Subject: Small knife sharpener for the kitchen worktop

Hello,

We sell kitchen tools to households, and many of our buyers are unsure of their hands. They want to sharpen a knife without holding the sharpener, so that no fingers come near the edge. Please design us a small worktop knife sharpener that stays put by itself and comes off again without leaving a mark. We plan on 300,000 a year.

It has to work on glass, polished stone and smooth laminate. In use it may take up 80 x 70 mm of worktop. It is kept in a drawer, so it can be no taller than 70 mm, and it should weigh no more than 60 g.

Our users press the knife down with about 20 N and pull it with up to 30 N. The sharpener must not slide or tip under that, and it must resist a straight lift of 100 N, gripped round its base. Fixing it in place should take one hand and no more than 45 N. If somebody tugs at its top with 50 N, nothing may come off.

The knives are ordinary stainless ones, up to about 58 HRC. Five pulls should make a dull one cut again, with an edge of 35 to 45 degrees included. Expect damp, crumbs and a wipe with a wet cloth, but no dishwasher.

We are a plastics and rubber moulder, and we also wind small springs. Our tools can have two side cores at most. Assembly is by hand, with simple fixtures and a small press, and without glue.

Regards,
Product manager, kitchen tools

The designer's answer:

**What keeps it on the worktop**

The hard part is not the sharpening but the holding. A 30 N pull has to be taken by something that weighs 60 g, or 0.6 N, so weight is no help. A clamp needs a worktop edge, which the brief doesn't promise. That leaves suction on a smooth surface.

A plain press-on cup is the simplest form. Its vacuum comes only from its own springiness, so to hold 100 N it must first be flattened with about 100 N. The limit is 45 N. I therefore lay a nearly flat rubber disc on the worktop and lift its middle with a lever, while a rigid body presses its edge down.

I make the disc 60 mm across. The width limit would allow 70, but the pull on the middle grows with the area, by 1.36, and the 37 N that I expect at the thumb would become 50 N.

The disc is hollow by 0.5 mm below. The lever lifts the middle 7 mm relative to the body, and I expect the body's rim to sink 0.6 mm into the rubber, so the net lift is 6.4 mm. The trapped air then grows about (0.5 + 6.4) / 0.5 = 14 times, and its pressure falls by 101 x (1 - 1/14) = 94 kPa. If as much air again leaks in, 86 kPa is left. A 100 N hold over an effective 50 mm needs 100 / 1,963 mm² = 51 kPa. Allowing for losses, I estimate a hold of 150 N and a pull of up to 170 N on the stem that lifts the disc. Both figures must be tested.

**A lever that gets out of the knife's way**

A screw knob could lift the stem, but it takes several turns. A cam lever does it in one push. The lever's two cams straddle the stem on a cross pin and slide on a track on the body's deck. With the lever upright, a flat 4 mm from the pin rests on the track; locked, another flat at 11 mm does. The nose between them has a radius of 2.5 mm and reaches 11.29 mm from the pin, so the stem sinks 0.29 mm again after the crest at 80 degrees. The lever seats at 95 degrees, and spring and vacuum keep it there.

The lever needs length. Nearly half way down, at 40 degrees, the cam touches the track 5.7 mm behind the pin and 9.2 mm below it. With friction of 0.2 and about 150 N on the stem, a tab 39.5 mm from the pin needs 150 x (5.7 + 0.2 x 9.2) / 39.5 = 29 N. Friction in the stem's guide brings my estimate to 37 N.

A plain lever would have to stop below the cover plate, 17.8 mm above the pin, and would need 82 N. Raising the whole top to the 70 mm limit would win back most of the reach, but it lifts the knife's pull from 46 to 65 mm above the worktop and adds 40 % to the tipping moment. So I make the lever a ring, with the cover passing through it. Its opening is 41 mm wide and the plate 36. Locked, the ring lies round the rear post under the cover, about 11 mm below the root of the V, and its tab stands almost 10 mm beyond the base, where a finger can lift it.

The thumb and the cams' friction both push the stem rearward. The hole in the deck with its collar is only 5.4 mm long, so a buttressed block behind the stem carries the guide on to a length of 12 mm, close under the pin. The lever's gusset lands on the same block when locked.

**The V**

Abrasive stones or rods remove little steel per stroke at 20 N, and five pulls is a short job. Two crossed scraping edges cut faster. Tool steel is only a little harder than a 58 HRC knife, so I buy ground tungsten carbide inserts, 16.8 x 9 x 1.5 mm. They stand one behind the other, each 2.3 mm to its own side, and their inner slopes cross at 40 degrees with 12 degrees of relief.

They have no holes. A pocket in the body's front tower grips them with crush ribs that stand 0.05 mm into them from each side, which takes up the tolerances of carbide and moulding. Behind them two horns form a notch 1.1 mm wider per side than the V, to steer the knife. The V's root is 3.6 mm above the cover plate, so the knife can pitch about 6 degrees tip-down before it touches.

**Materials and tools**

At 300,000 a year every plastic piece is injection moulded.

- **Body:** ABS with 2 mm walls, drawn along the stem without side cores. A ring and twelve ribs under the deck carry the cams' load out to the skirt and the tower.
- **Cover:** ABS, also without side cores. Two screws hold it at the front and a pressed peg at the rear.
- **Lever:** acetal, which slides well on ABS. Two side cores form the pin holes and the cam flats.
- **Stem:** glass-filled polypropylene, with one slide. Its eye carries 170 N over about 24 mm², or 7 MPa.
- **Disc:** thermoplastic rubber of 55 Shore A, moulded over the stem's foot. It fuses to polypropylene, so no glue is needed.
- **Spring:** 0.7 mm stainless wire round the stem. It presses with about 2 N when released, which holds the lever upright. At the end of the stem's travel it has 4.4 mm of room, and its four turns go solid at 2.8.

The pin is a bought grooved one, 2.5 x 14 mm. A moulded hole can come out at 2.53 mm, in which a plain dowel would be loose; the crests beside the grooves still bite. The screws are ST2.9 x 13 countersunk.

**Upside down on the bench**

The cover goes into a fixture with its peg upward, and the lever's ring is passed over peg and plate. The blades are pressed into the body, and the body is lowered until its post takes the peg. The spring drops in round its collar. The stem, with the disc already moulded on, is held in against the spring while the pin is pressed through cheeks and stem. Then the unit is turned over and the two screws are driven. It is boxed with the lever released.

**Check against the brief**

- **Worktop, 80 x 70 mm:** met, 70 x 60 with the lever locked.
- **Height, 70 mm:** met, 62.5 with the lever upright.
- **Mass, 60 g:** met, 49 g calculated.
- **Lift of 100 N:** to be tested on glass, polished stone and smooth laminate; I estimate 150 N.
- **Knife's pull of 30 N:** to be tested. It tips with 30 x 46.4 mm = 1.4 N m, against about 150 x 26 mm = 3.9 N m. Not sliding needs friction of 30 / (150 + 20) = 0.18 under the rubber.
- **Fixing with 45 N:** an estimated 37 N on a clean track, to be tested. Missed on a gritty one: friction of 0.3 at cams and guide gives about 47 N, and 0.4 gives 72. The track has to be wiped. But crumbs are part of the brief, so before release the cams' lift must come down from 7 mm until 45 N is enough on a gritty track too. A smaller lift leaves less vacuum after a leak, so the hold must be tested with it. The cams' outline, the block behind the stem and the stem's end stop have to be worked out anew for it.
- **Tug of 50 N at the top:** to be tested. At the cover's rear edge it puts 50 x 37.5 / 34.2 = 55 N on the peg. I estimate that the peg holds 150 N when new and half that once the plastic has relaxed.
- **Edge of 35 to 45 degrees:** met, 40.
- **Five pulls:** to be tested.
- **No mark left; damp and a wet cloth:** to be tested. The pin and the screws are bought in stainless steel, at a somewhat higher price, because zinc-plated ones may rust in time.
- **Two side cores at most, no glue:** met.

The smaller lift is not yet in the model, which still has the 7 mm.

Three weak spots remain open, and the model has no cure for them yet. All three must be mended before release. The cam noses press on the ABS track with an estimated 69 MPa while locking, and ABS starts to dent at about 75; a 1.5 mm nose would pass that. The new cam outline therefore needs a rounder nose or wider cams. The locked deck carries an estimated 12 to 14 MPa, which is as much as ABS bears for good, so the sharpener should not be stored locked. Some users will leave it so all the same, and the deck or its ribs must become thicker. And a hard 60 N thumb brings the ring's inner elbows to an estimated 60 to 70 MPa, about acetal's yield, so the ring needs a stronger section there.

design.py (build123d, millimetres) builds the pieces and their assembly, and ends with product, the parts list, where each made piece names the folder of its shop programs. Its other words: bodies: what moves as one, the first standing still; joins: how the copies of a body hold; joints: a tree, each at 0 in the pose drawn; holds_by: the pair that keeps a setting, or hand, or load; stops: copies that meet at the end of a range; followers: pushed along until they touch; springs: their two ends; order: each copy with the way it comes from, and how far; show: about six seconds of the product at work; flexes: a piece that bends as the hinge; in_place: wound, tied or threaded where it sits; carries: the load of its use; yearly: how many are made in a year; spec: the ratings, loads, sizes and flows of such a product.

FILE: design.py
"""Suction-base knife sharpener: the cams of a ring lever lift the middle of a rubber disc; two crossed blades form the V."""
from math import cos, radians, tan

from build123d import *


# Heights (_z) are above the worktop. The blades stand at the front (-x); the lever swings to the rear (+x).
wall, play, edge_break = 2, 0.1, 0.4
core_draft, rib_draft, shell_draft = 0.7, 1, 2

# Suction disc and stem
disc_d, edge_z, seat_z, seat_d = 60, 4.5, 5.7, 58
land_d, dish = 52, 0.5  # the disc seals outside land_d and is hollow inside it
web_z, hub_z, hub_d, ramp = 3.2, 4.8, 27, 2.5
foot_d, foot_z, foot_t, foot_root, foot_r = 24, 1.8, 1.4, 2.2, 0.6  # the foot thickens from its rounded rim to its root
shoulder_d, spigot_h, foot_draft = 14.4, 1, 4  # the spring's seat and pilot
key_d, key_circle, keys = 2.4, 19.4, 8  # holes that key the rubber to the foot
stem_l, stem_w, stem_r = 7.6, 5, 1  # oblong, so that its eye can only go in across the lever
groove_w, groove_z, stem_web = 3, (7, 19), 2

# Body
bead_d, bead_z, bead_slope, bead_r = 60, 10.4, 0.8, 1.8
skirt_d, deck_z, deck_r = 57, 17, 3
tower_x, roof_z, tower_r = -9.1, 34.3, 0.8
ledge_x, ledge_z = -11.4, 39.3  # the tower's rear wall, which ends just under the cover
rail_y, rail_t, rail_x, rail_z, rail_r = 9, 1.6, 13.6, 20, 0.6
track_z, collar_d, collar_z, guide_draft = 19, 11.4, 13.6, 0.5
block_l, block_w, buttress_l, buttress_w = 4, 5, 6.5, 3.2  # the block between the cheeks, on which the lever's gusset lands
well_d, well_t = 14.2, 3.2  # a ring under the cams, round the spring
deck_ribs, deck_rib_t, deck_rib_z, deck_rib_low, deck_rib_knee = 12, 1.5, 12.8, 9, 18.5
post_x, post_d, post_z = 17.7, 6, 31.8
horn_z, pad_z = 49.8, 48.8
horn_base, horn_tip, notch_z, notch_w = 5.4, 4.8, 44.5, 0.8  # half widths at their root and tip; the floor of their notch
horn_core, horn_core_d = (-12.3, -4), 1.6  # the thicker horn's root is cored from below
pocket_wall, pocket_gap = 1.5, 0.2  # round the blades
crush, crush_d, crush_y = 0.05, 1.6, 5.3  # the pocket's ribs stand so far into the blades from each side
screw_x, screw_y, boss_d, pilot_d = -16.5, 13.4, 6.2, 2.5
boss_z, boss_low = 40.3, 29

# Cover
cover_z, cover_d, rim_z, peg_l = 42.8, 56, 38.8, 5
seam = 0.2  # over roof and ledge, so that the cover bears on its screw pads and its peg
plate_x, plate_d, waist_r, rim_t = 2.6, 36, 3, 1.7  # outline from above
peg_w, tip_d, tip_h, tip_grip = 3.8, 2.6, 4.5, 0.07  # the peg's round tip is pressed into a hexagonal socket in the post
fin_x, fin_t, fin_z, fin_draft = -10.5, 5.4, 49.8, 3
fin_y, fin_crest, fin_w = 6.7, 3, 8
core_d, fin_core_z = 2, 46  # the fins are cored against sink marks
rib_x, rib_pitch, rib_w, rib_h, ribs = 1.5, 3.6, 2.5, 0.3, 4
lip_x, lip_z = 21, 41.9
rib_l, lip_w = 10, 4

# Blades, which touch each other at blade_x
blade_x, blade_t, blade_h = -14.2, 1.5, 16.8
blade_w, blade_tip, blade_y, blade_r = 9, 1.2, 2.3, 1
vee, relief = 40, 12

# Lever, measured from its pin
cam_high, cam_r, nose_r = 11, 1.5, 2.5  # cam_high: to the flat that seats when locked
swing, tilt = 95, 11.5  # down to the lock, and forward until the ring meets the cover
overrun = 6  # forced past the lock, the lever rocks on the block until the stem meets the collar
cam_low = 4  # to the flat that seats when released
cheek_front, cheek_back, cheek_top, cheek_knee, cheek_round = -5.2, 2, (0.4, 9.9), (7.4, 5.6), 0.8
spur = [(7, 3.2), (10.2, 3.3), (9.3, 4.6), (7, 4.7)]
cheek_y, cheek_t = 2.8, 4.2
gusset_x, gusset_edge, gusset_z = 4.4, 7.6, 10.4
gusset_knee, gusset_r, gusset_end = (3.2, 22), 4, 18  # it runs out into the ring's sides
sill_core_l = 6  # the ring's sill is cored from the front where the cheeks join it
ring_x, ring_t, ring_low, ring_top, ring_round = -2.9, 5, 4.4, 32, 2.1
ring_w, ring_bar, ring_side, ring_sill, ring_ease = 53, 4.4, 6, 4.4, 2
ring_corners, opening_corners = (9.5, 13), (5, 8)  # lower and upper radii
reach, tab_t, tab_draft, tab_round = 39.5, 2.5, 5, 1.2
tab_base, tab_tip, tab_r = 20, 8, 5.5
pip_z, pip_d, pip_h = 28.8, 1.8, 0.7

# Pin, spring and screws
pin_d, pin_l, pin_chamfer = 2.5, 14, 0.3  # ISO 8745 grooved pin 2.5 x 14
lead_in = 0.3  # the pin's holes are countersunk
pin_grip = 0.06  # interference of the plain shank in the cheeks
spring_d, spring_wire, spring_coils, spring_free = 13.4, 0.7, 2, 16
screw_d, screw_l, screw_pitch, screw_point = 2.9, 13, 1.1, 2.6  # ISO 7050 ST2.9 x 13
screw_head, screw_k, screw_hole = 5.5, 1.7, 3.2  # its head and clearance hole

# Loads in N. Locked, vacuum and stretched rubber pull on the stem; locking takes about 37 at the tab.
stem_pull, thumb, palm, tug, knife_press, knife_pull = 170, 60, 100, 50, 20, 30

pin_z = track_z + cam_low
lift = cam_high - cam_low
end_lift = collar_z - hub_z - spigot_h  # the stem's spigot meets the collar, 0.5 beyond the cams' crest
under_z = cover_z - wall
pocket_z = under_z - seam
sill_z = ring_low + ring_sill / 2
block_z = pin_z + lift - gusset_x
stem_z = pin_z + stem_l / 2
spring_l = track_z - wall - hub_z
vee_z = roof_z + blade_h - (blade_y - blade_tip / 2) / tan(radians(vee / 2))
screw_spots = [(screw_x, side * screw_y) for side in (-1, 1)]
fin_spots = [(fin_x + fin_t / 2, side * (fin_y + core_d + play)) for side in (-1, 1)]
sill_cores = [(side * (cheek_y + cheek_t / 2), sill_z) for side in (-1, 1)]
blade_spots = [(blade_x + side * blade_t / 2, side * blade_y) for side in (-1, 1)]
blade_places = [Pos(x + blade_t / 2, y, roof_z) * Rot(0, 0, -90) * Rot(90, 0, 0) for x, y in blade_spots]  # sharp faces to the rear
far = 2 * disc_d
rearward, upward = (Align.MIN, Align.CENTER), (Align.CENTER, Align.MIN)


def lean(height, angle):
    return height * tan(radians(angle))


def level(z):
    return Plane.XY.offset(z)


def nearest(shapes, *points):
    return [shapes.sort_by_distance(point)[0] for point in points]


def both_sides(half):
    return half + [(-u, v) for u, v in reversed(half)]


def skirt_r(z):
    return skirt_d / 2 - lean(z - bead_z, shell_draft)


def back_x(z):
    """The tower's rear face."""
    return tower_x - lean(z - deck_z, rib_draft)


def drafted_round(d, root, end, angle):
    """A boss or a cored hole along z: d across at its root, narrowing toward its end."""
    with BuildPart() as boss:
        with BuildSketch(Plane.XZ):
            Polygon((0, root), (d / 2, root), (d / 2 - lean(abs(end - root), angle), end), (0, end), align=None)
        revolve()
    return boss.part


def locked_face(distance, z):
    """A point of the lever, on a face that lies level and so far under the pin when it is locked."""
    return distance / cos(radians(swing - 90)) - lean(z, swing - 90), z


def pin_hole(d, end):
    """Along y, with a lead-in at both ends."""
    with BuildPart() as hole:
        with BuildSketch():
            Polygon((0, 0), (d / 2, 0), (d / 2, end - lead_in), (d / 2 + lead_in, end), (0, end), align=None)
        revolve(axis=Axis.Y)
        mirror(about=Plane.XZ)
    return hole.part


def tower(inset, top_line):
    """The front segment of the skirt's cone, up to a top line that is given from rear to front."""
    root, top = deck_z - deck_r - 1, top_line[0][1]
    with BuildPart() as segment:
        with BuildSketch(Plane.XZ):
            Polygon((0, root), (skirt_r(root) - inset, root), (skirt_r(top) - inset, top), (0, top), align=None)
        revolve()
        with BuildSketch(Plane.XZ):
            Polygon((-far, 0), (back_x(0) - inset, 0), (back_x(top) - inset, top), *top_line, align=None)
        extrude(amount=far, both=True, mode=Mode.INTERSECT)
        corners = segment.faces().sort_by(Axis.X)[-1].edges().sort_by(Axis.Y)
        fillet([corners[0], corners[-1]], tower_r)
    return segment.part


def body_hollow(inset):
    # The room under deck, track and tower, into which the disc rises
    deck = deck_z - inset
    with BuildPart() as hollow:
        with BuildSketch(Plane.XZ) as skirt:
            Polygon((0, 0), (skirt_r(0) - inset, 0), (skirt_r(deck) - inset, deck), (0, deck), align=None)
            fillet(nearest(skirt.vertices(), (skirt_r(deck), deck)), deck_r - inset)
        revolve()
        add(tower(inset, [(-far, roof_z - inset)]))
        with BuildSketch(level(deck)):
            with Locations((ledge_x - inset, 0)):
                Rectangle(rail_x - ledge_x, 2 * (rail_y - inset), align=rearward)
        extrude(amount=track_z - deck_z, taper=rib_draft)
    return hollow.part


def body_ribs():
    # A ring and radial ribs under the deck carry the cams' load out to skirt and tower; they deepen outside the disc's hub
    with BuildPart() as ribbing:
        with BuildSketch(level(deck_rib_low)):
            Circle(well_d / 2 + well_t)
            with PolarLocations(0, deck_ribs, start_angle=180 / deck_ribs):
                Rectangle(disc_d, deck_rib_t, align=rearward)
        extrude(amount=track_z - deck_rib_low)
        draft(ribbing.faces().sort_by(Axis.Z)[1:-1], level(deck_rib_z), -core_draft)
        with BuildSketch(Plane.XZ):
            Polygon((0, 0), (deck_rib_knee, 0), (deck_rib_knee, deck_rib_low), (hub_d / 2, deck_rib_z), (well_d / 2, deck_rib_z),
                    (well_d / 2 - play, track_z), (0, track_z), align=None)
        revolve(mode=Mode.SUBTRACT)
        split(bisect_by=Plane((ledge_x + wall / 4, 0, deck_z), z_dir=(1, 0, lean(1, rib_draft))))
        add(body_hollow(wall / 4), mode=Mode.INTERSECT)
    return ribbing.part


def body_block():
    # A buttressed block behind the stem carries the guide up to the pin, where cam and thumb push rearward
    with BuildPart() as block:
        with BuildSketch(level(track_z)):
            with Locations((stem_l / 2, 0)):
                Rectangle(block_l, block_w, align=rearward)
                Rectangle(buttress_l, buttress_w, align=rearward)
        extrude(amount=block_z - track_z)
        draft(block.faces().sort_by(Axis.Z)[1:-1], level(track_z), guide_draft)
    return block.part


def body_horns():
    """Two horns that rise from the tower's rear wall. Their notch is a little wider than the V, and steers the knife."""
    notch_top = notch_w / 2 + lean(horn_z - notch_z, vee / 2)
    with BuildPart() as horns:
        with BuildSketch(Plane.YZ):
            Polygon(*both_sides([(horn_base, roof_z), (horn_tip, horn_z), (notch_top, horn_z), (notch_w / 2, notch_z)]), align=None)
        extrude(amount=-far)
        with BuildSketch(Plane.XZ):
            Polygon((blade_x, roof_z), (back_x(roof_z), roof_z), (back_x(horn_z), horn_z), (ledge_x + horn_z - pad_z, horn_z),
                    (ledge_x, pad_z), (blade_x, pad_z), align=None)
        extrude(amount=far, both=True, mode=Mode.INTERSECT)
    return horns.part


def blade_plan(room):
    """The two blades from above, with room all round."""
    with BuildSketch() as plan:
        with Locations(blade_spots):
            Rectangle(blade_t + 2 * room, blade_w + 2 * room)
    return plan.sketch


def crush_ribs():
    # Undrafted ribs with a lead-in, which squeeze the blades together and grip the faces and edges of each
    r, off = crush_d / 2, crush_d / 2 - crush
    with BuildPart() as rib:
        with BuildSketch(Plane.XZ):
            Polygon((0, roof_z), (r, roof_z), (r, pocket_z - r), (r / 2, pocket_z), (0, pocket_z), align=None)
        revolve()
    spots = [(blade_t + off, 0), (blade_t + off, crush_y), (-off, crush_y),
             (blade_t / 2, blade_y + blade_w / 2 + off), (blade_t / 2, blade_y - blade_w / 2 - off)]
    return [Pos(blade_x + side * x, side * y) * rib.part for side in (-1, 1) for x, y in spots]


def make_body():
    with BuildPart() as body:
        # Skirt with its bead, deck and tower
        with BuildSketch(Plane.XZ) as skirt:
            crest = (bead_d / 2 - lean(bead_z - seat_z, shell_draft), bead_z - bead_slope)
            root, brow = (skirt_r(bead_z), bead_z), (skirt_r(deck_z), deck_z)
            Polygon((0, seat_z), (bead_d / 2, seat_z), crest, root, brow, (0, deck_z), align=None)
            for corner, radius in ((crest, bead_r), (root, edge_break), (brow, deck_r)):
                fillet(nearest(skirt.vertices(), corner), radius)
        revolve()
        add(tower(0, [(ledge_x + play, ledge_z), (ledge_x, roof_z), (-far, roof_z)]))
        # Cam track between two rails
        with BuildSketch(level(deck_z)):
            with Locations((ledge_x, 0)):
                Rectangle(rail_x - ledge_x, 2 * rail_y - rail_t, align=rearward)
        extrude(amount=track_z - deck_z, taper=rib_draft)
        with BuildSketch(level(deck_z)):
            with Locations((ledge_x, rail_y - rail_t / 2), (ledge_x, rail_t / 2 - rail_y)):
                Rectangle(rail_x - ledge_x, rail_t, align=rearward)
        extrude(amount=rail_z - deck_z, taper=rib_draft)
        fillet(nearest(body.edges(), (0, -rail_y, deck_z), (0, rail_y, deck_z)), rail_r)
        add(body_block())
        add(body_hollow(wall), mode=Mode.SUBTRACT)
        add(body_ribs())
        # Stem guide, from the collar that centres the spring to the top of the block
        add(drafted_round(collar_d, track_z - wall, collar_z, rib_draft))
        with BuildSketch(level(collar_z)):
            RectangleRounded(stem_l + 2 * play, stem_w + 2 * play, stem_r + play)
        extrude(amount=block_z - collar_z, taper=-guide_draft, mode=Mode.SUBTRACT)
        chamfer(body.faces().filter_by(Axis.Z).sort_by_distance((0, stem_w, collar_z))[0].edges(), lead_in)
        # Rear post
        with Locations((post_x, 0)):
            add(drafted_round(post_d, deck_z, post_z, shell_draft))
            fillet(body.edges(Select.LAST).filter_by(GeomType.CIRCLE), edge_break)
            add(drafted_round(post_d / 2, deck_z - wall, post_z - tip_h - wall, rib_draft), mode=Mode.SUBTRACT)
        with BuildSketch(level(post_z)):
            with Locations((post_x, 0)):
                RegularPolygon((tip_d - tip_grip) / 2, 6, major_radius=False)
        extrude(amount=-tip_h - edge_break, mode=Mode.SUBTRACT)
        add(body_horns())
        # Blade pocket and screw bosses
        with BuildSketch(level(roof_z)):
            add(blade_plan(pocket_gap + pocket_wall))
        extrude(amount=pocket_z - roof_z, taper=rib_draft)
        with BuildSketch(level(roof_z)):
            add(blade_plan(pocket_gap))
        extrude(amount=blade_h, taper=-guide_draft, mode=Mode.SUBTRACT)
        add(crush_ribs())
        with Locations(horn_core):
            add(drafted_round(horn_core_d, roof_z - wall, ledge_z, rib_draft), mode=Mode.SUBTRACT)
        with Locations(screw_spots):
            add(drafted_round(boss_d, roof_z, boss_z, rib_draft))
            add(drafted_round(boss_d, roof_z - wall, boss_low, rib_draft))
            add(drafted_round(pilot_d, boss_z, boss_low, core_draft), mode=Mode.SUBTRACT)
    return body.part


def cover_step():
    """All that lies under the cover's stepped lower edge: front skirt, ledge, rear rim."""
    with BuildPart() as step:
        with BuildSketch(Plane.XZ):
            Polygon((-far, 0), (far, 0), (far, rim_z), (tower_x, rim_z), (tower_x - play, ledge_z + seam), (ledge_x - play, ledge_z + seam),
                    (ledge_x - 3 * play, roof_z + seam), (-far, roof_z + seam), align=None)
        extrude(amount=far, both=True)
    return step.part


def cover_hollow():
    # The cover's underside, before and behind the ledge
    with BuildPart() as hollow:
        for centre, d, edge, mode in ((0, cover_d, ledge_x + 3 * play, Mode.SUBTRACT), (plate_x, plate_d, tower_x - 3 * play, Mode.INTERSECT)):
            with BuildSketch(level(roof_z)):
                with Locations((centre, 0)):
                    Circle(d / 2 - rim_t)
                with Locations((edge, 0)):
                    Rectangle(far, far, align=rearward, mode=mode)
            extrude(amount=under_z - roof_z, taper=shell_draft)
    return hollow.part


def cover_fins():
    """Two fins beside the horns, which fend off a knife that misses the V."""
    crest = [(fin_y + fin_crest, fin_z), (fin_y + lean(fin_z - cover_z, fin_draft), fin_z)]
    heel = (fin_y + fin_w - fin_crest, cover_z)
    with BuildPart() as fins:
        with BuildSketch(Plane.YZ) as fin:
            Polygon((fin_y, under_z), (fin_y + fin_w, under_z), (fin_y + fin_w, cover_z), heel, *crest, (fin_y, cover_z), align=None)
            fillet(nearest(fin.vertices(), *crest), fin_crest / 3)
            fillet(nearest(fin.vertices(), heel), fin_crest)
            mirror(about=Plane.YZ)
        extrude(amount=-far)
        with BuildSketch(level(cover_z)):
            with Locations((fin_x, 0)):
                Rectangle(fin_t, far, align=rearward)
        extrude(amount=fin_z - cover_z, taper=fin_draft, mode=Mode.INTERSECT)
    return fins.part


def make_cover():
    with BuildPart() as cover:
        # Front segment over the tower, round plate behind it, lip at the rear
        with BuildSketch(level(roof_z)) as plan:
            Circle(cover_d / 2)
            with Locations((tower_x, 0)):
                Rectangle(far, far, align=rearward, mode=Mode.SUBTRACT)
            with Locations((plate_x, 0)):
                Circle(plate_d / 2)
            fillet(nearest(plan.vertices(), (tower_x, -plate_d / 2), (tower_x, plate_d / 2)), waist_r)
        extrude(amount=cover_z - roof_z)
        draft(cover.faces().sort_by(Axis.Z)[1:-1], level(roof_z), shell_draft)
        fillet(cover.faces().sort_by(Axis.Z)[-1].edges(), edge_break)
        with BuildSketch(level(rim_z)):
            with Locations((lip_x - rim_t, 0)):
                Rectangle(rim_t, lip_w, align=rearward)
        extrude(amount=lip_z - rim_z, taper=rib_draft)
        add([cover_step(), cover_hollow()], mode=Mode.SUBTRACT)
        # Peg
        with BuildSketch(level(under_z)):
            with Locations((post_x, 0)):
                SlotOverall(peg_l, peg_w)
        extrude(amount=post_z - under_z, taper=core_draft)
        chamfer(cover.edges().group_by(Axis.Z)[0], edge_break)
        with Locations((post_x, 0)):
            add(drafted_round(tip_d, post_z, post_z - tip_h, 0))
        chamfer(cover.edges().sort_by(Axis.Z)[0], lead_in)
        # Fins and ribs on top
        add(cover_fins())
        with Locations(fin_spots):
            add(drafted_round(core_d, under_z, fin_core_z, rib_draft), mode=Mode.SUBTRACT)
        with BuildSketch(level(cover_z)):
            with Locations([(rib_x + k * rib_pitch, 0) for k in range(ribs)]):
                RectangleRounded(rib_w, rib_l, edge_break)
        extrude(amount=rib_h)
        # Room for the pocket, and openings for horns, blades and screws; the cover clears the blades' slopes and only keeps them in
        with BuildSketch(level(ledge_z)):
            add(blade_plan(pocket_gap + pocket_wall + play))
        extrude(amount=under_z - ledge_z, mode=Mode.SUBTRACT)
        with BuildSketch(level(ledge_z)):
            for x, y in blade_spots:
                with Locations((x, y)):
                    Rectangle(tower_x - x, 2 * (horn_base - blade_y), align=rearward)
        extrude(amount=cover_z - ledge_z, taper=rib_draft, mode=Mode.SUBTRACT)
        with BuildSketch(*[Plane.YZ.shift_origin((0, y, roof_z)).offset(x) for x, y in blade_spots]):
            Polygon(*blade_outline(seam), align=None)
        extrude(amount=blade_t / 2 + play, both=True, mode=Mode.SUBTRACT)
        with Locations(screw_spots):
            add(drafted_round(boss_d, under_z, boss_z, rib_draft))
            with Locations((0, 0, cover_z)):
                CounterSinkHole(screw_hole / 2, screw_d / 2 + screw_k, cover_z - boss_z, 90)
    return cover.part


def blade_outline(room=0):
    shoulder = blade_h - (blade_w / 2 - blade_tip / 2) / tan(radians(vee / 2))
    return both_sides([(blade_w / 2 + room, 0), (blade_w / 2 + room, shoulder), (blade_tip / 2 + room, blade_h)])


def make_blade():
    """Carbide insert, lying on its sharp face. Both slopes are bevelled, so that the two blades can change places when worn."""
    with BuildPart() as blade:
        with BuildSketch() as plate:
            Polygon(*blade_outline(), align=None)
            fillet(plate.vertices().group_by(Axis.Y)[0], blade_r)
        extrude(amount=blade_t)
        for side in (-1, 1):
            bevel = Vector(side, lean(1, vee / 2)).normalized() + Vector(0, 0, lean(1, relief))
            split(bisect_by=Plane((side * blade_tip / 2, blade_h), z_dir=bevel), keep=Keep.BOTTOM)
    return blade.part


def ring_outline(inset):
    outside = (ring_w, ring_low, ring_top, ring_corners, inset, Mode.ADD)
    opening = (ring_w - 2 * ring_side, ring_low + ring_sill, ring_top - ring_bar, opening_corners, -inset, Mode.SUBTRACT)
    with BuildSketch() as outline:
        for width, low, top, (low_r, top_r), less, mode in (outside, opening):
            with BuildSketch(mode=mode) as frame:
                Polygon(*both_sides([(width / 2 - less, low + less), (width / 2 - less, top - less)]), align=None)
                fillet(frame.vertices().group_by(Axis.Y)[0], low_r - less)
                fillet(frame.vertices().group_by(Axis.Y)[-1], top_r - less)
    return outline.sketch


def lever_ring():
    with BuildPart() as ring:
        with BuildSketch(Plane.YZ.offset(ring_x)):
            add(ring_outline(0))
        extrude(amount=ring_t / 2, both=True)
        fillet([edge for face in ring.faces().filter_by(Axis.X) for edge in face.outer_wire().edges()], ring_round)
        fillet([edge for face in ring.faces().filter_by(Axis.X) for edge in face.inner_wires()[0].edges()], ring_ease)
    return ring.part


def cheek_plan():
    """One cheek from above; both faces are drafted from the ring's middle plane."""
    rear, outer = cam_high + edge_break, cheek_y + cheek_t
    thin = lean(rear - ring_x, core_draft)
    return [(cheek_front, cheek_y), (ring_x, cheek_y), (rear, cheek_y + thin), (rear, outer - thin), (ring_x, outer), (cheek_front, outer)]


def lever_cheeks():
    """Two cams. The nose between their flats passes over centre 15 degrees before the lever is down."""
    nose = locked_face(cam_high, -cam_low)
    back, toe = locked_face(cam_high, cheek_back), (cheek_front, -cam_low)
    with BuildPart() as cheeks:
        with BuildSketch(Plane.XZ) as cam:
            Polygon(nose, back, cheek_knee, cheek_top, (ring_x, cheek_top[1] + play), (cheek_front, sill_z), toe, align=None)
            fillet(nearest(cam.vertices(), back, cheek_knee, cheek_top, toe), cam_r)
            fillet(nearest(cam.vertices(), nose), nose_r)
            Polygon(*spur, align=None)
        extrude(amount=far, both=True)
        with BuildSketch():
            Polygon(*cheek_plan(), align=None)
            mirror(about=Plane.XZ)
        extrude(amount=far, both=True, mode=Mode.INTERSECT)
        outer = cheek_y + cheek_t
        fillet(nearest(cheeks.edges(), (ring_x / 2, -outer, cheek_top[1]), (ring_x / 2, outer, cheek_top[1])), cheek_round)
        add(pin_hole(pin_d - pin_grip, outer), mode=Mode.SUBTRACT)
    return cheeks.part

def lever_gusset():
    """A web behind the ring's lower bar and corners, which carries the thumb's torque to the cams."""
    with BuildPart() as gusset:
        with BuildSketch(Plane.YZ.offset(ring_x)):
            add(ring_outline(play))
        extrude(amount=gusset_x - ring_x)
        draft(gusset.faces().sort_by(Axis.X)[1:-1], Plane.YZ.offset(ring_x), core_draft)
        with BuildSketch(Plane.XZ):
            Polygon((ring_x, 0), locked_face(gusset_x, 0), locked_face(gusset_x, gusset_edge), (ring_x + ring_t / 2, gusset_z),
                    (ring_x, gusset_end), align=None)
        extrude(amount=far, both=True, mode=Mode.INTERSECT)
        with BuildSketch() as plan:
            Polygon((ring_x, 0), (gusset_x, 0), (gusset_x, cheek_y + cheek_t / 2), gusset_knee, (ring_x, ring_w / 2 + play), align=None)
            fillet(nearest(plan.vertices(), gusset_knee), gusset_r)
            mirror(about=Plane.XZ)
        extrude(amount=far, mode=Mode.INTERSECT)
    return gusset.part

def make_lever():
    root = ring_top - ring_round
    with BuildPart() as lever:
        # Thumb tab, thinning to its tip
        with BuildSketch(Plane.YZ.offset(ring_x)) as tab:
            Polygon(*both_sides([(tab_base / 2, root), (tab_tip / 2, reach)]), align=None)
            fillet(tab.vertices().group_by(Axis.Y)[-1], tab_r)
        extrude(amount=ring_t, both=True)
        with BuildSketch(Plane.XZ):
            with Locations((ring_x, 0)):
                Polygon(*both_sides([(tab_t / 2 + lean(reach - root, tab_draft), root), (tab_t / 2, reach)]), align=None)
        extrude(amount=far, both=True, mode=Mode.INTERSECT)
        fillet([edge for face in lever.faces().sort_by(SortBy.AREA)[-2:] for edge in face.edges().sort_by(Axis.Z)[1:]], tab_round)
        add(lever_ring())
        add(lever_cheeks())
        add(lever_gusset())
        # Pad for the sprue, between the cheeks, and a cored hole on each side of it
        with BuildSketch(Plane.YZ.offset(ring_x)):
            with Locations((0, sill_z)):
                Circle(ring_sill / 2 - edge_break)
        extrude(amount=-ring_t / 2, taper=rib_draft)
        with BuildSketch(Plane.YZ.offset(ring_x - ring_t / 2)):
            with Locations(sill_cores):
                Circle(core_d / 2)
        extrude(amount=sill_core_l, taper=rib_draft, mode=Mode.SUBTRACT)
        # Pip under the tab
        with BuildSketch(Plane.YZ.offset(ring_x)):
            with Locations((0, pip_z)):
                Circle(pip_d / 2)
        extrude(amount=ring_t / 2 + pip_h, taper=tab_draft)
        fillet(lever.faces(Select.LAST).group_by(Axis.X)[-1].edges(), edge_break)
    return lever.part


def stem_post():
    with BuildPart() as post:
        with BuildSketch(level(hub_z)):
            RectangleRounded(stem_l, stem_w, stem_r)
        extrude(amount=stem_z - hub_z)
    return post.part


def make_stem():
    # Grooved post with a round eye, on a foot whose shoulder and spigot seat the spring
    rim, shoulder, spigot, top = foot_d / 2, shoulder_d / 2, collar_d / 2, hub_z + spigot_h
    with BuildPart() as stem:
        with BuildSketch(Plane.XZ) as foot:
            Polygon((0, foot_z), (rim, foot_z), (rim, foot_z + foot_t), (shoulder, foot_z + foot_root), (shoulder, hub_z), (spigot, hub_z),
                    (spigot - edge_break, top), (0, top), align=None)
            fillet(nearest(foot.vertices(), (rim, foot_z), (rim, foot_z + foot_t), (shoulder, foot_z + foot_root)), foot_r)
        revolve()
        with PolarLocations(key_circle / 2, keys):
            add(drafted_round(key_d, foot_z, hub_z, foot_draft), mode=Mode.SUBTRACT)
        add(stem_post())
        fillet(stem.edges(Select.NEW), edge_break)
        with BuildSketch(Plane.XZ):
            with Locations((0, pin_z)):
                Rectangle(2 * stem_l, stem_l, align=upward)
                Circle(stem_l / 2, mode=Mode.SUBTRACT)
        extrude(amount=stem_w, both=True, mode=Mode.SUBTRACT)
        with Locations((0, 0, pin_z)):
            add(pin_hole(pin_d + 2 * play, stem_w / 2), mode=Mode.SUBTRACT)
        with BuildSketch(Plane.XZ.offset(stem_web / 2)):
            with Locations((0, sum(groove_z) / 2)):
                SlotOverall(groove_z[1] - groove_z[0], groove_w, rotation=90)
        groove = extrude(amount=stem_w, taper=-shell_draft, mode=Mode.SUBTRACT)
        mirror(groove, about=Plane.XZ, mode=Mode.SUBTRACT)
    return stem.part


def disc_form():
    edge, land, seat, hub = disc_d / 2, land_d / 2, seat_d / 2, hub_d / 2
    with BuildPart() as form:
        with BuildSketch(Plane.XZ):
            Polygon((0, dish), (hub, dish), (land, 0), (edge - lean(edge_z, rib_draft), 0), (edge, edge_z), (seat, edge_z), (seat - 2 * play, seat_z),
                    (land, seat_z), (land - ramp, web_z), (hub + ramp, web_z), (hub, hub_z), (0, hub_z), align=None)
        revolve()
    return form.part


def make_disc():
    with BuildPart() as disc:
        add(disc_form())
        add(make_stem(), mode=Mode.SUBTRACT)
    return disc.part


def make_pin():
    # Three taper grooves over half its length raise crests about 2.7 across, which bite into the near cheek; it is drawn plain
    with BuildPart() as pin:
        Cylinder(pin_d / 2, pin_l)
        chamfer(pin.edges().filter_by(GeomType.CIRCLE), pin_chamfer)
    return pin.part


def make_spring():
    """The room that the coil takes at its fitted length."""
    with BuildPart() as spring:
        with BuildSketch():
            Circle(spring_d / 2)
            Circle(spring_d / 2 - spring_wire, mode=Mode.SUBTRACT)
        extrude(amount=spring_l)
    return spring.part


def make_screw():
    """ISO 7050 countersunk tapping screw with a cross recess."""
    rim = screw_k - (screw_head - screw_d) / 2
    with BuildPart() as screw:
        with BuildSketch(Plane.XZ):
            Polygon((0, 0), (0, -screw_l), (screw_d / 10, -screw_l), (screw_d / 2, screw_point - screw_l), (screw_d / 2, -screw_k),
                    (screw_head / 2, -rim), (screw_head / 2, 0), align=None)
        revolve()
        with BuildSketch(Plane.XZ, Plane.YZ):
            Polygon(*both_sides([(screw_d / 6, -screw_k), (screw_d / 2, 0)]), align=None)
        extrude(amount=screw_d / 10, both=True, mode=Mode.SUBTRACT)
    return screw.part


if __name__ == "__main__":
    blade, screw = make_blade(), make_screw()
    assembly = Compound(children=[
        Location() * make_body(),  # Body-1
        Location() * make_cover(),  # Cover-1
        Location() * make_disc(),  # Suction disc-1
        Location() * make_stem(),  # Stem-1
        Pos(0, 0, hub_z) * make_spring(),  # Spring-1
        Pos(0, 0, pin_z) * make_lever(),  # Lever-1
        Pos(0, 0, pin_z) * Rot(90, 0, 0) * make_pin(),  # Pin-1
        *[place * blade for place in blade_places],  # Blade
        *[Pos(x, y, cover_z) * screw for x, y in screw_spots],  # Screw
    ])

up, down = [0, 0, 1], [0, 0, -1]
product = {
    "name": "Suction-base knife sharpener",
    "yearly": 300000,
    "pieces": {
        "Body": {"folder": "body", "material": "ABS", "finish": "#d40808 plastic"},
        "Cover": {"folder": "cover", "material": "ABS", "finish": "black plastic"},
        "Lever": {"folder": "lever", "material": "acetal (POM)", "finish": "black plastic"},
        "Suction disc": {"folder": "disc", "material": "TPE", "finish": "black rubber"},
        "Stem": {"folder": "stem", "material": "PP-GF30", "finish": "black plastic"},  # the disc's TPE fuses to it in the mould
        "Blade": {"bought": f"tungsten carbide knife-sharpener insert YG8, 89 HRA, ground, {blade_h} x {blade_w} x {blade_t}",
                  "material": "tungsten carbide", "finish": "steel", "grams": 2.2},
        "Pin": {"bought": f"ISO 8745 grooved pin {pin_d}x{pin_l}, half-length taper grooves, stainless steel A1",
                "material": "stainless steel", "finish": "stainless steel", "grams": 0.5},
        "Spring": {"folder": "spring", "material": "stainless steel 304", "finish": "stainless steel"},
        "Screw": {"bought": "ISO 7050 ST2.9x13 countersunk tapping screw, cross recess, stainless steel A2",
                  "material": "stainless steel", "finish": "stainless steel", "grams": 0.6,
                  "threads": [{"male": True, "d": screw_d, "pitch": -screw_pitch, "from": [0, 0, -screw_k], "to": [0, 0, -screw_l]}]},
    },
    # The disc belongs to both frame and stem: its edge stays on the worktop while its hub rises
    "bodies": {"frame": ["Body-1", "Suction disc-1"], "stem": ["Stem-1"], "lever": ["Lever-1", "Pin-1"]},
    "joins": [
        ["Suction disc-1", "Stem-1", "overmould"],
        ["Body-1", "Suction disc-1", "rests"],  # the rim rests there when released; locked, the cams press it 0.6 into the rubber
        ["Pin-1", "Lever-1", "press"],
        ["Blade-1", "Body-1", "press"],
        ["Blade-2", "Body-1", "press"],
        ["Cover-1", "Body-1", "press"],  # the peg in the post
    ],
    "joints": [
        # The disc flexes as a diaphragm, not as a leaf
        {"name": "lift", "type": "slide", "on": "frame", "moves": "stem", "at": [0, 0, collar_z], "axis": up, "range": [0, end_lift], "flexes": "Suction disc-1"},
        # Spring and vacuum hold the cams' flats on the track, at 0 and at swing; the thumb pushes the last 15 degrees home.
        {"name": "lever", "type": "hinge", "on": "stem", "moves": "lever", "at": [0, 0, pin_z], "axis": [0, 1, 0], "range": [-tilt, swing + overrun], "holds_by": ["Lever-1", "Body-1"]},
    ],
    "stops": [
        {"joint": "lever", "at": swing + overrun, "between": ["Lever-1", "Body-1"]},
        {"joint": "lever", "at": -tilt, "between": ["Lever-1", "Cover-1"]},
        {"joint": "lift", "at": end_lift, "between": ["Stem-1", "Body-1"]},
    ],
    "followers": [{"joint": "lift", "between": ["Lever-1", "Body-1"], "toward": -1}],
    "springs": [{"copy": "Spring-1", "from": ["stem", [0, 0, hub_z]], "to": ["frame", [0, 0, hub_z + spring_l]]}],
    # Built upside down: the fixture holds the cover by its front and the lever by its tab, until the pin is in.
    "order": [
        {"put": ["Cover-1"]},
        {"put": ["Lever-1"], "path": [[3, 0, 0], [0, 0, -5.2], [32, 0, 0]]},
        {"group": "tower", "steps": [
            {"put": ["Body-1"]},
            {"put": ["Blade-1"], "from": up, "travel": 20},
            {"put": ["Blade-2"], "from": up, "travel": 20},
        ]},
        {"put": ["@tower"], "from": down, "travel": 35},  # the post is pressed onto the peg
        {"put": ["Spring-1"], "from": down, "travel": 30},
        {"group": "cup", "steps": [
            {"put": ["Stem-1"]},
            {"put": ["Suction disc-1"], "in_place": "poured"},  # injected round the stem's foot in its mould
        ]},
        {"put": ["@cup"], "from": down, "travel": 30},
        {"put": ["Pin-1"], "from": [0, -1, 0], "travel": 20},  # plain end first, while the stem is held in against the spring
        {"put": ["Screw-1", "Screw-2"], "from": up, "travel": 15},
    ],
    "show": [{"move": {"lever": swing}, "seconds": 2}, {"move": {"lever": swing}, "seconds": 2}, {"move": {"lever": 0}, "seconds": 2}],
    "carries": [{"on": ["Blade-1", "Blade-2"], "newtons": knife_press}],
    "spec": {
        "size": [disc_d, disc_d, pin_z + reach],
        "grams": 49,
        "work": [{"drive": "lever", "by": "finger", "out": "lift", "travel": lift, "newtons": stem_pull}],
        "loads": [
            {"on": "Stem-1", "newtons": stem_pull, "way": down},
            {"joint": "lever", "newtons": thumb},
            {"on": "Cover-1", "newtons": palm, "way": down, "at": [plate_x, 0, cover_z]},
            {"on": "Cover-1", "newtons": tug, "way": up, "at": [lip_x, 0, rim_z]},
            {"on": "Blade-1", "newtons": knife_pull, "way": [-1, 0, 0], "at": [blade_x, 0, vee_z]},
        ],
    },
}
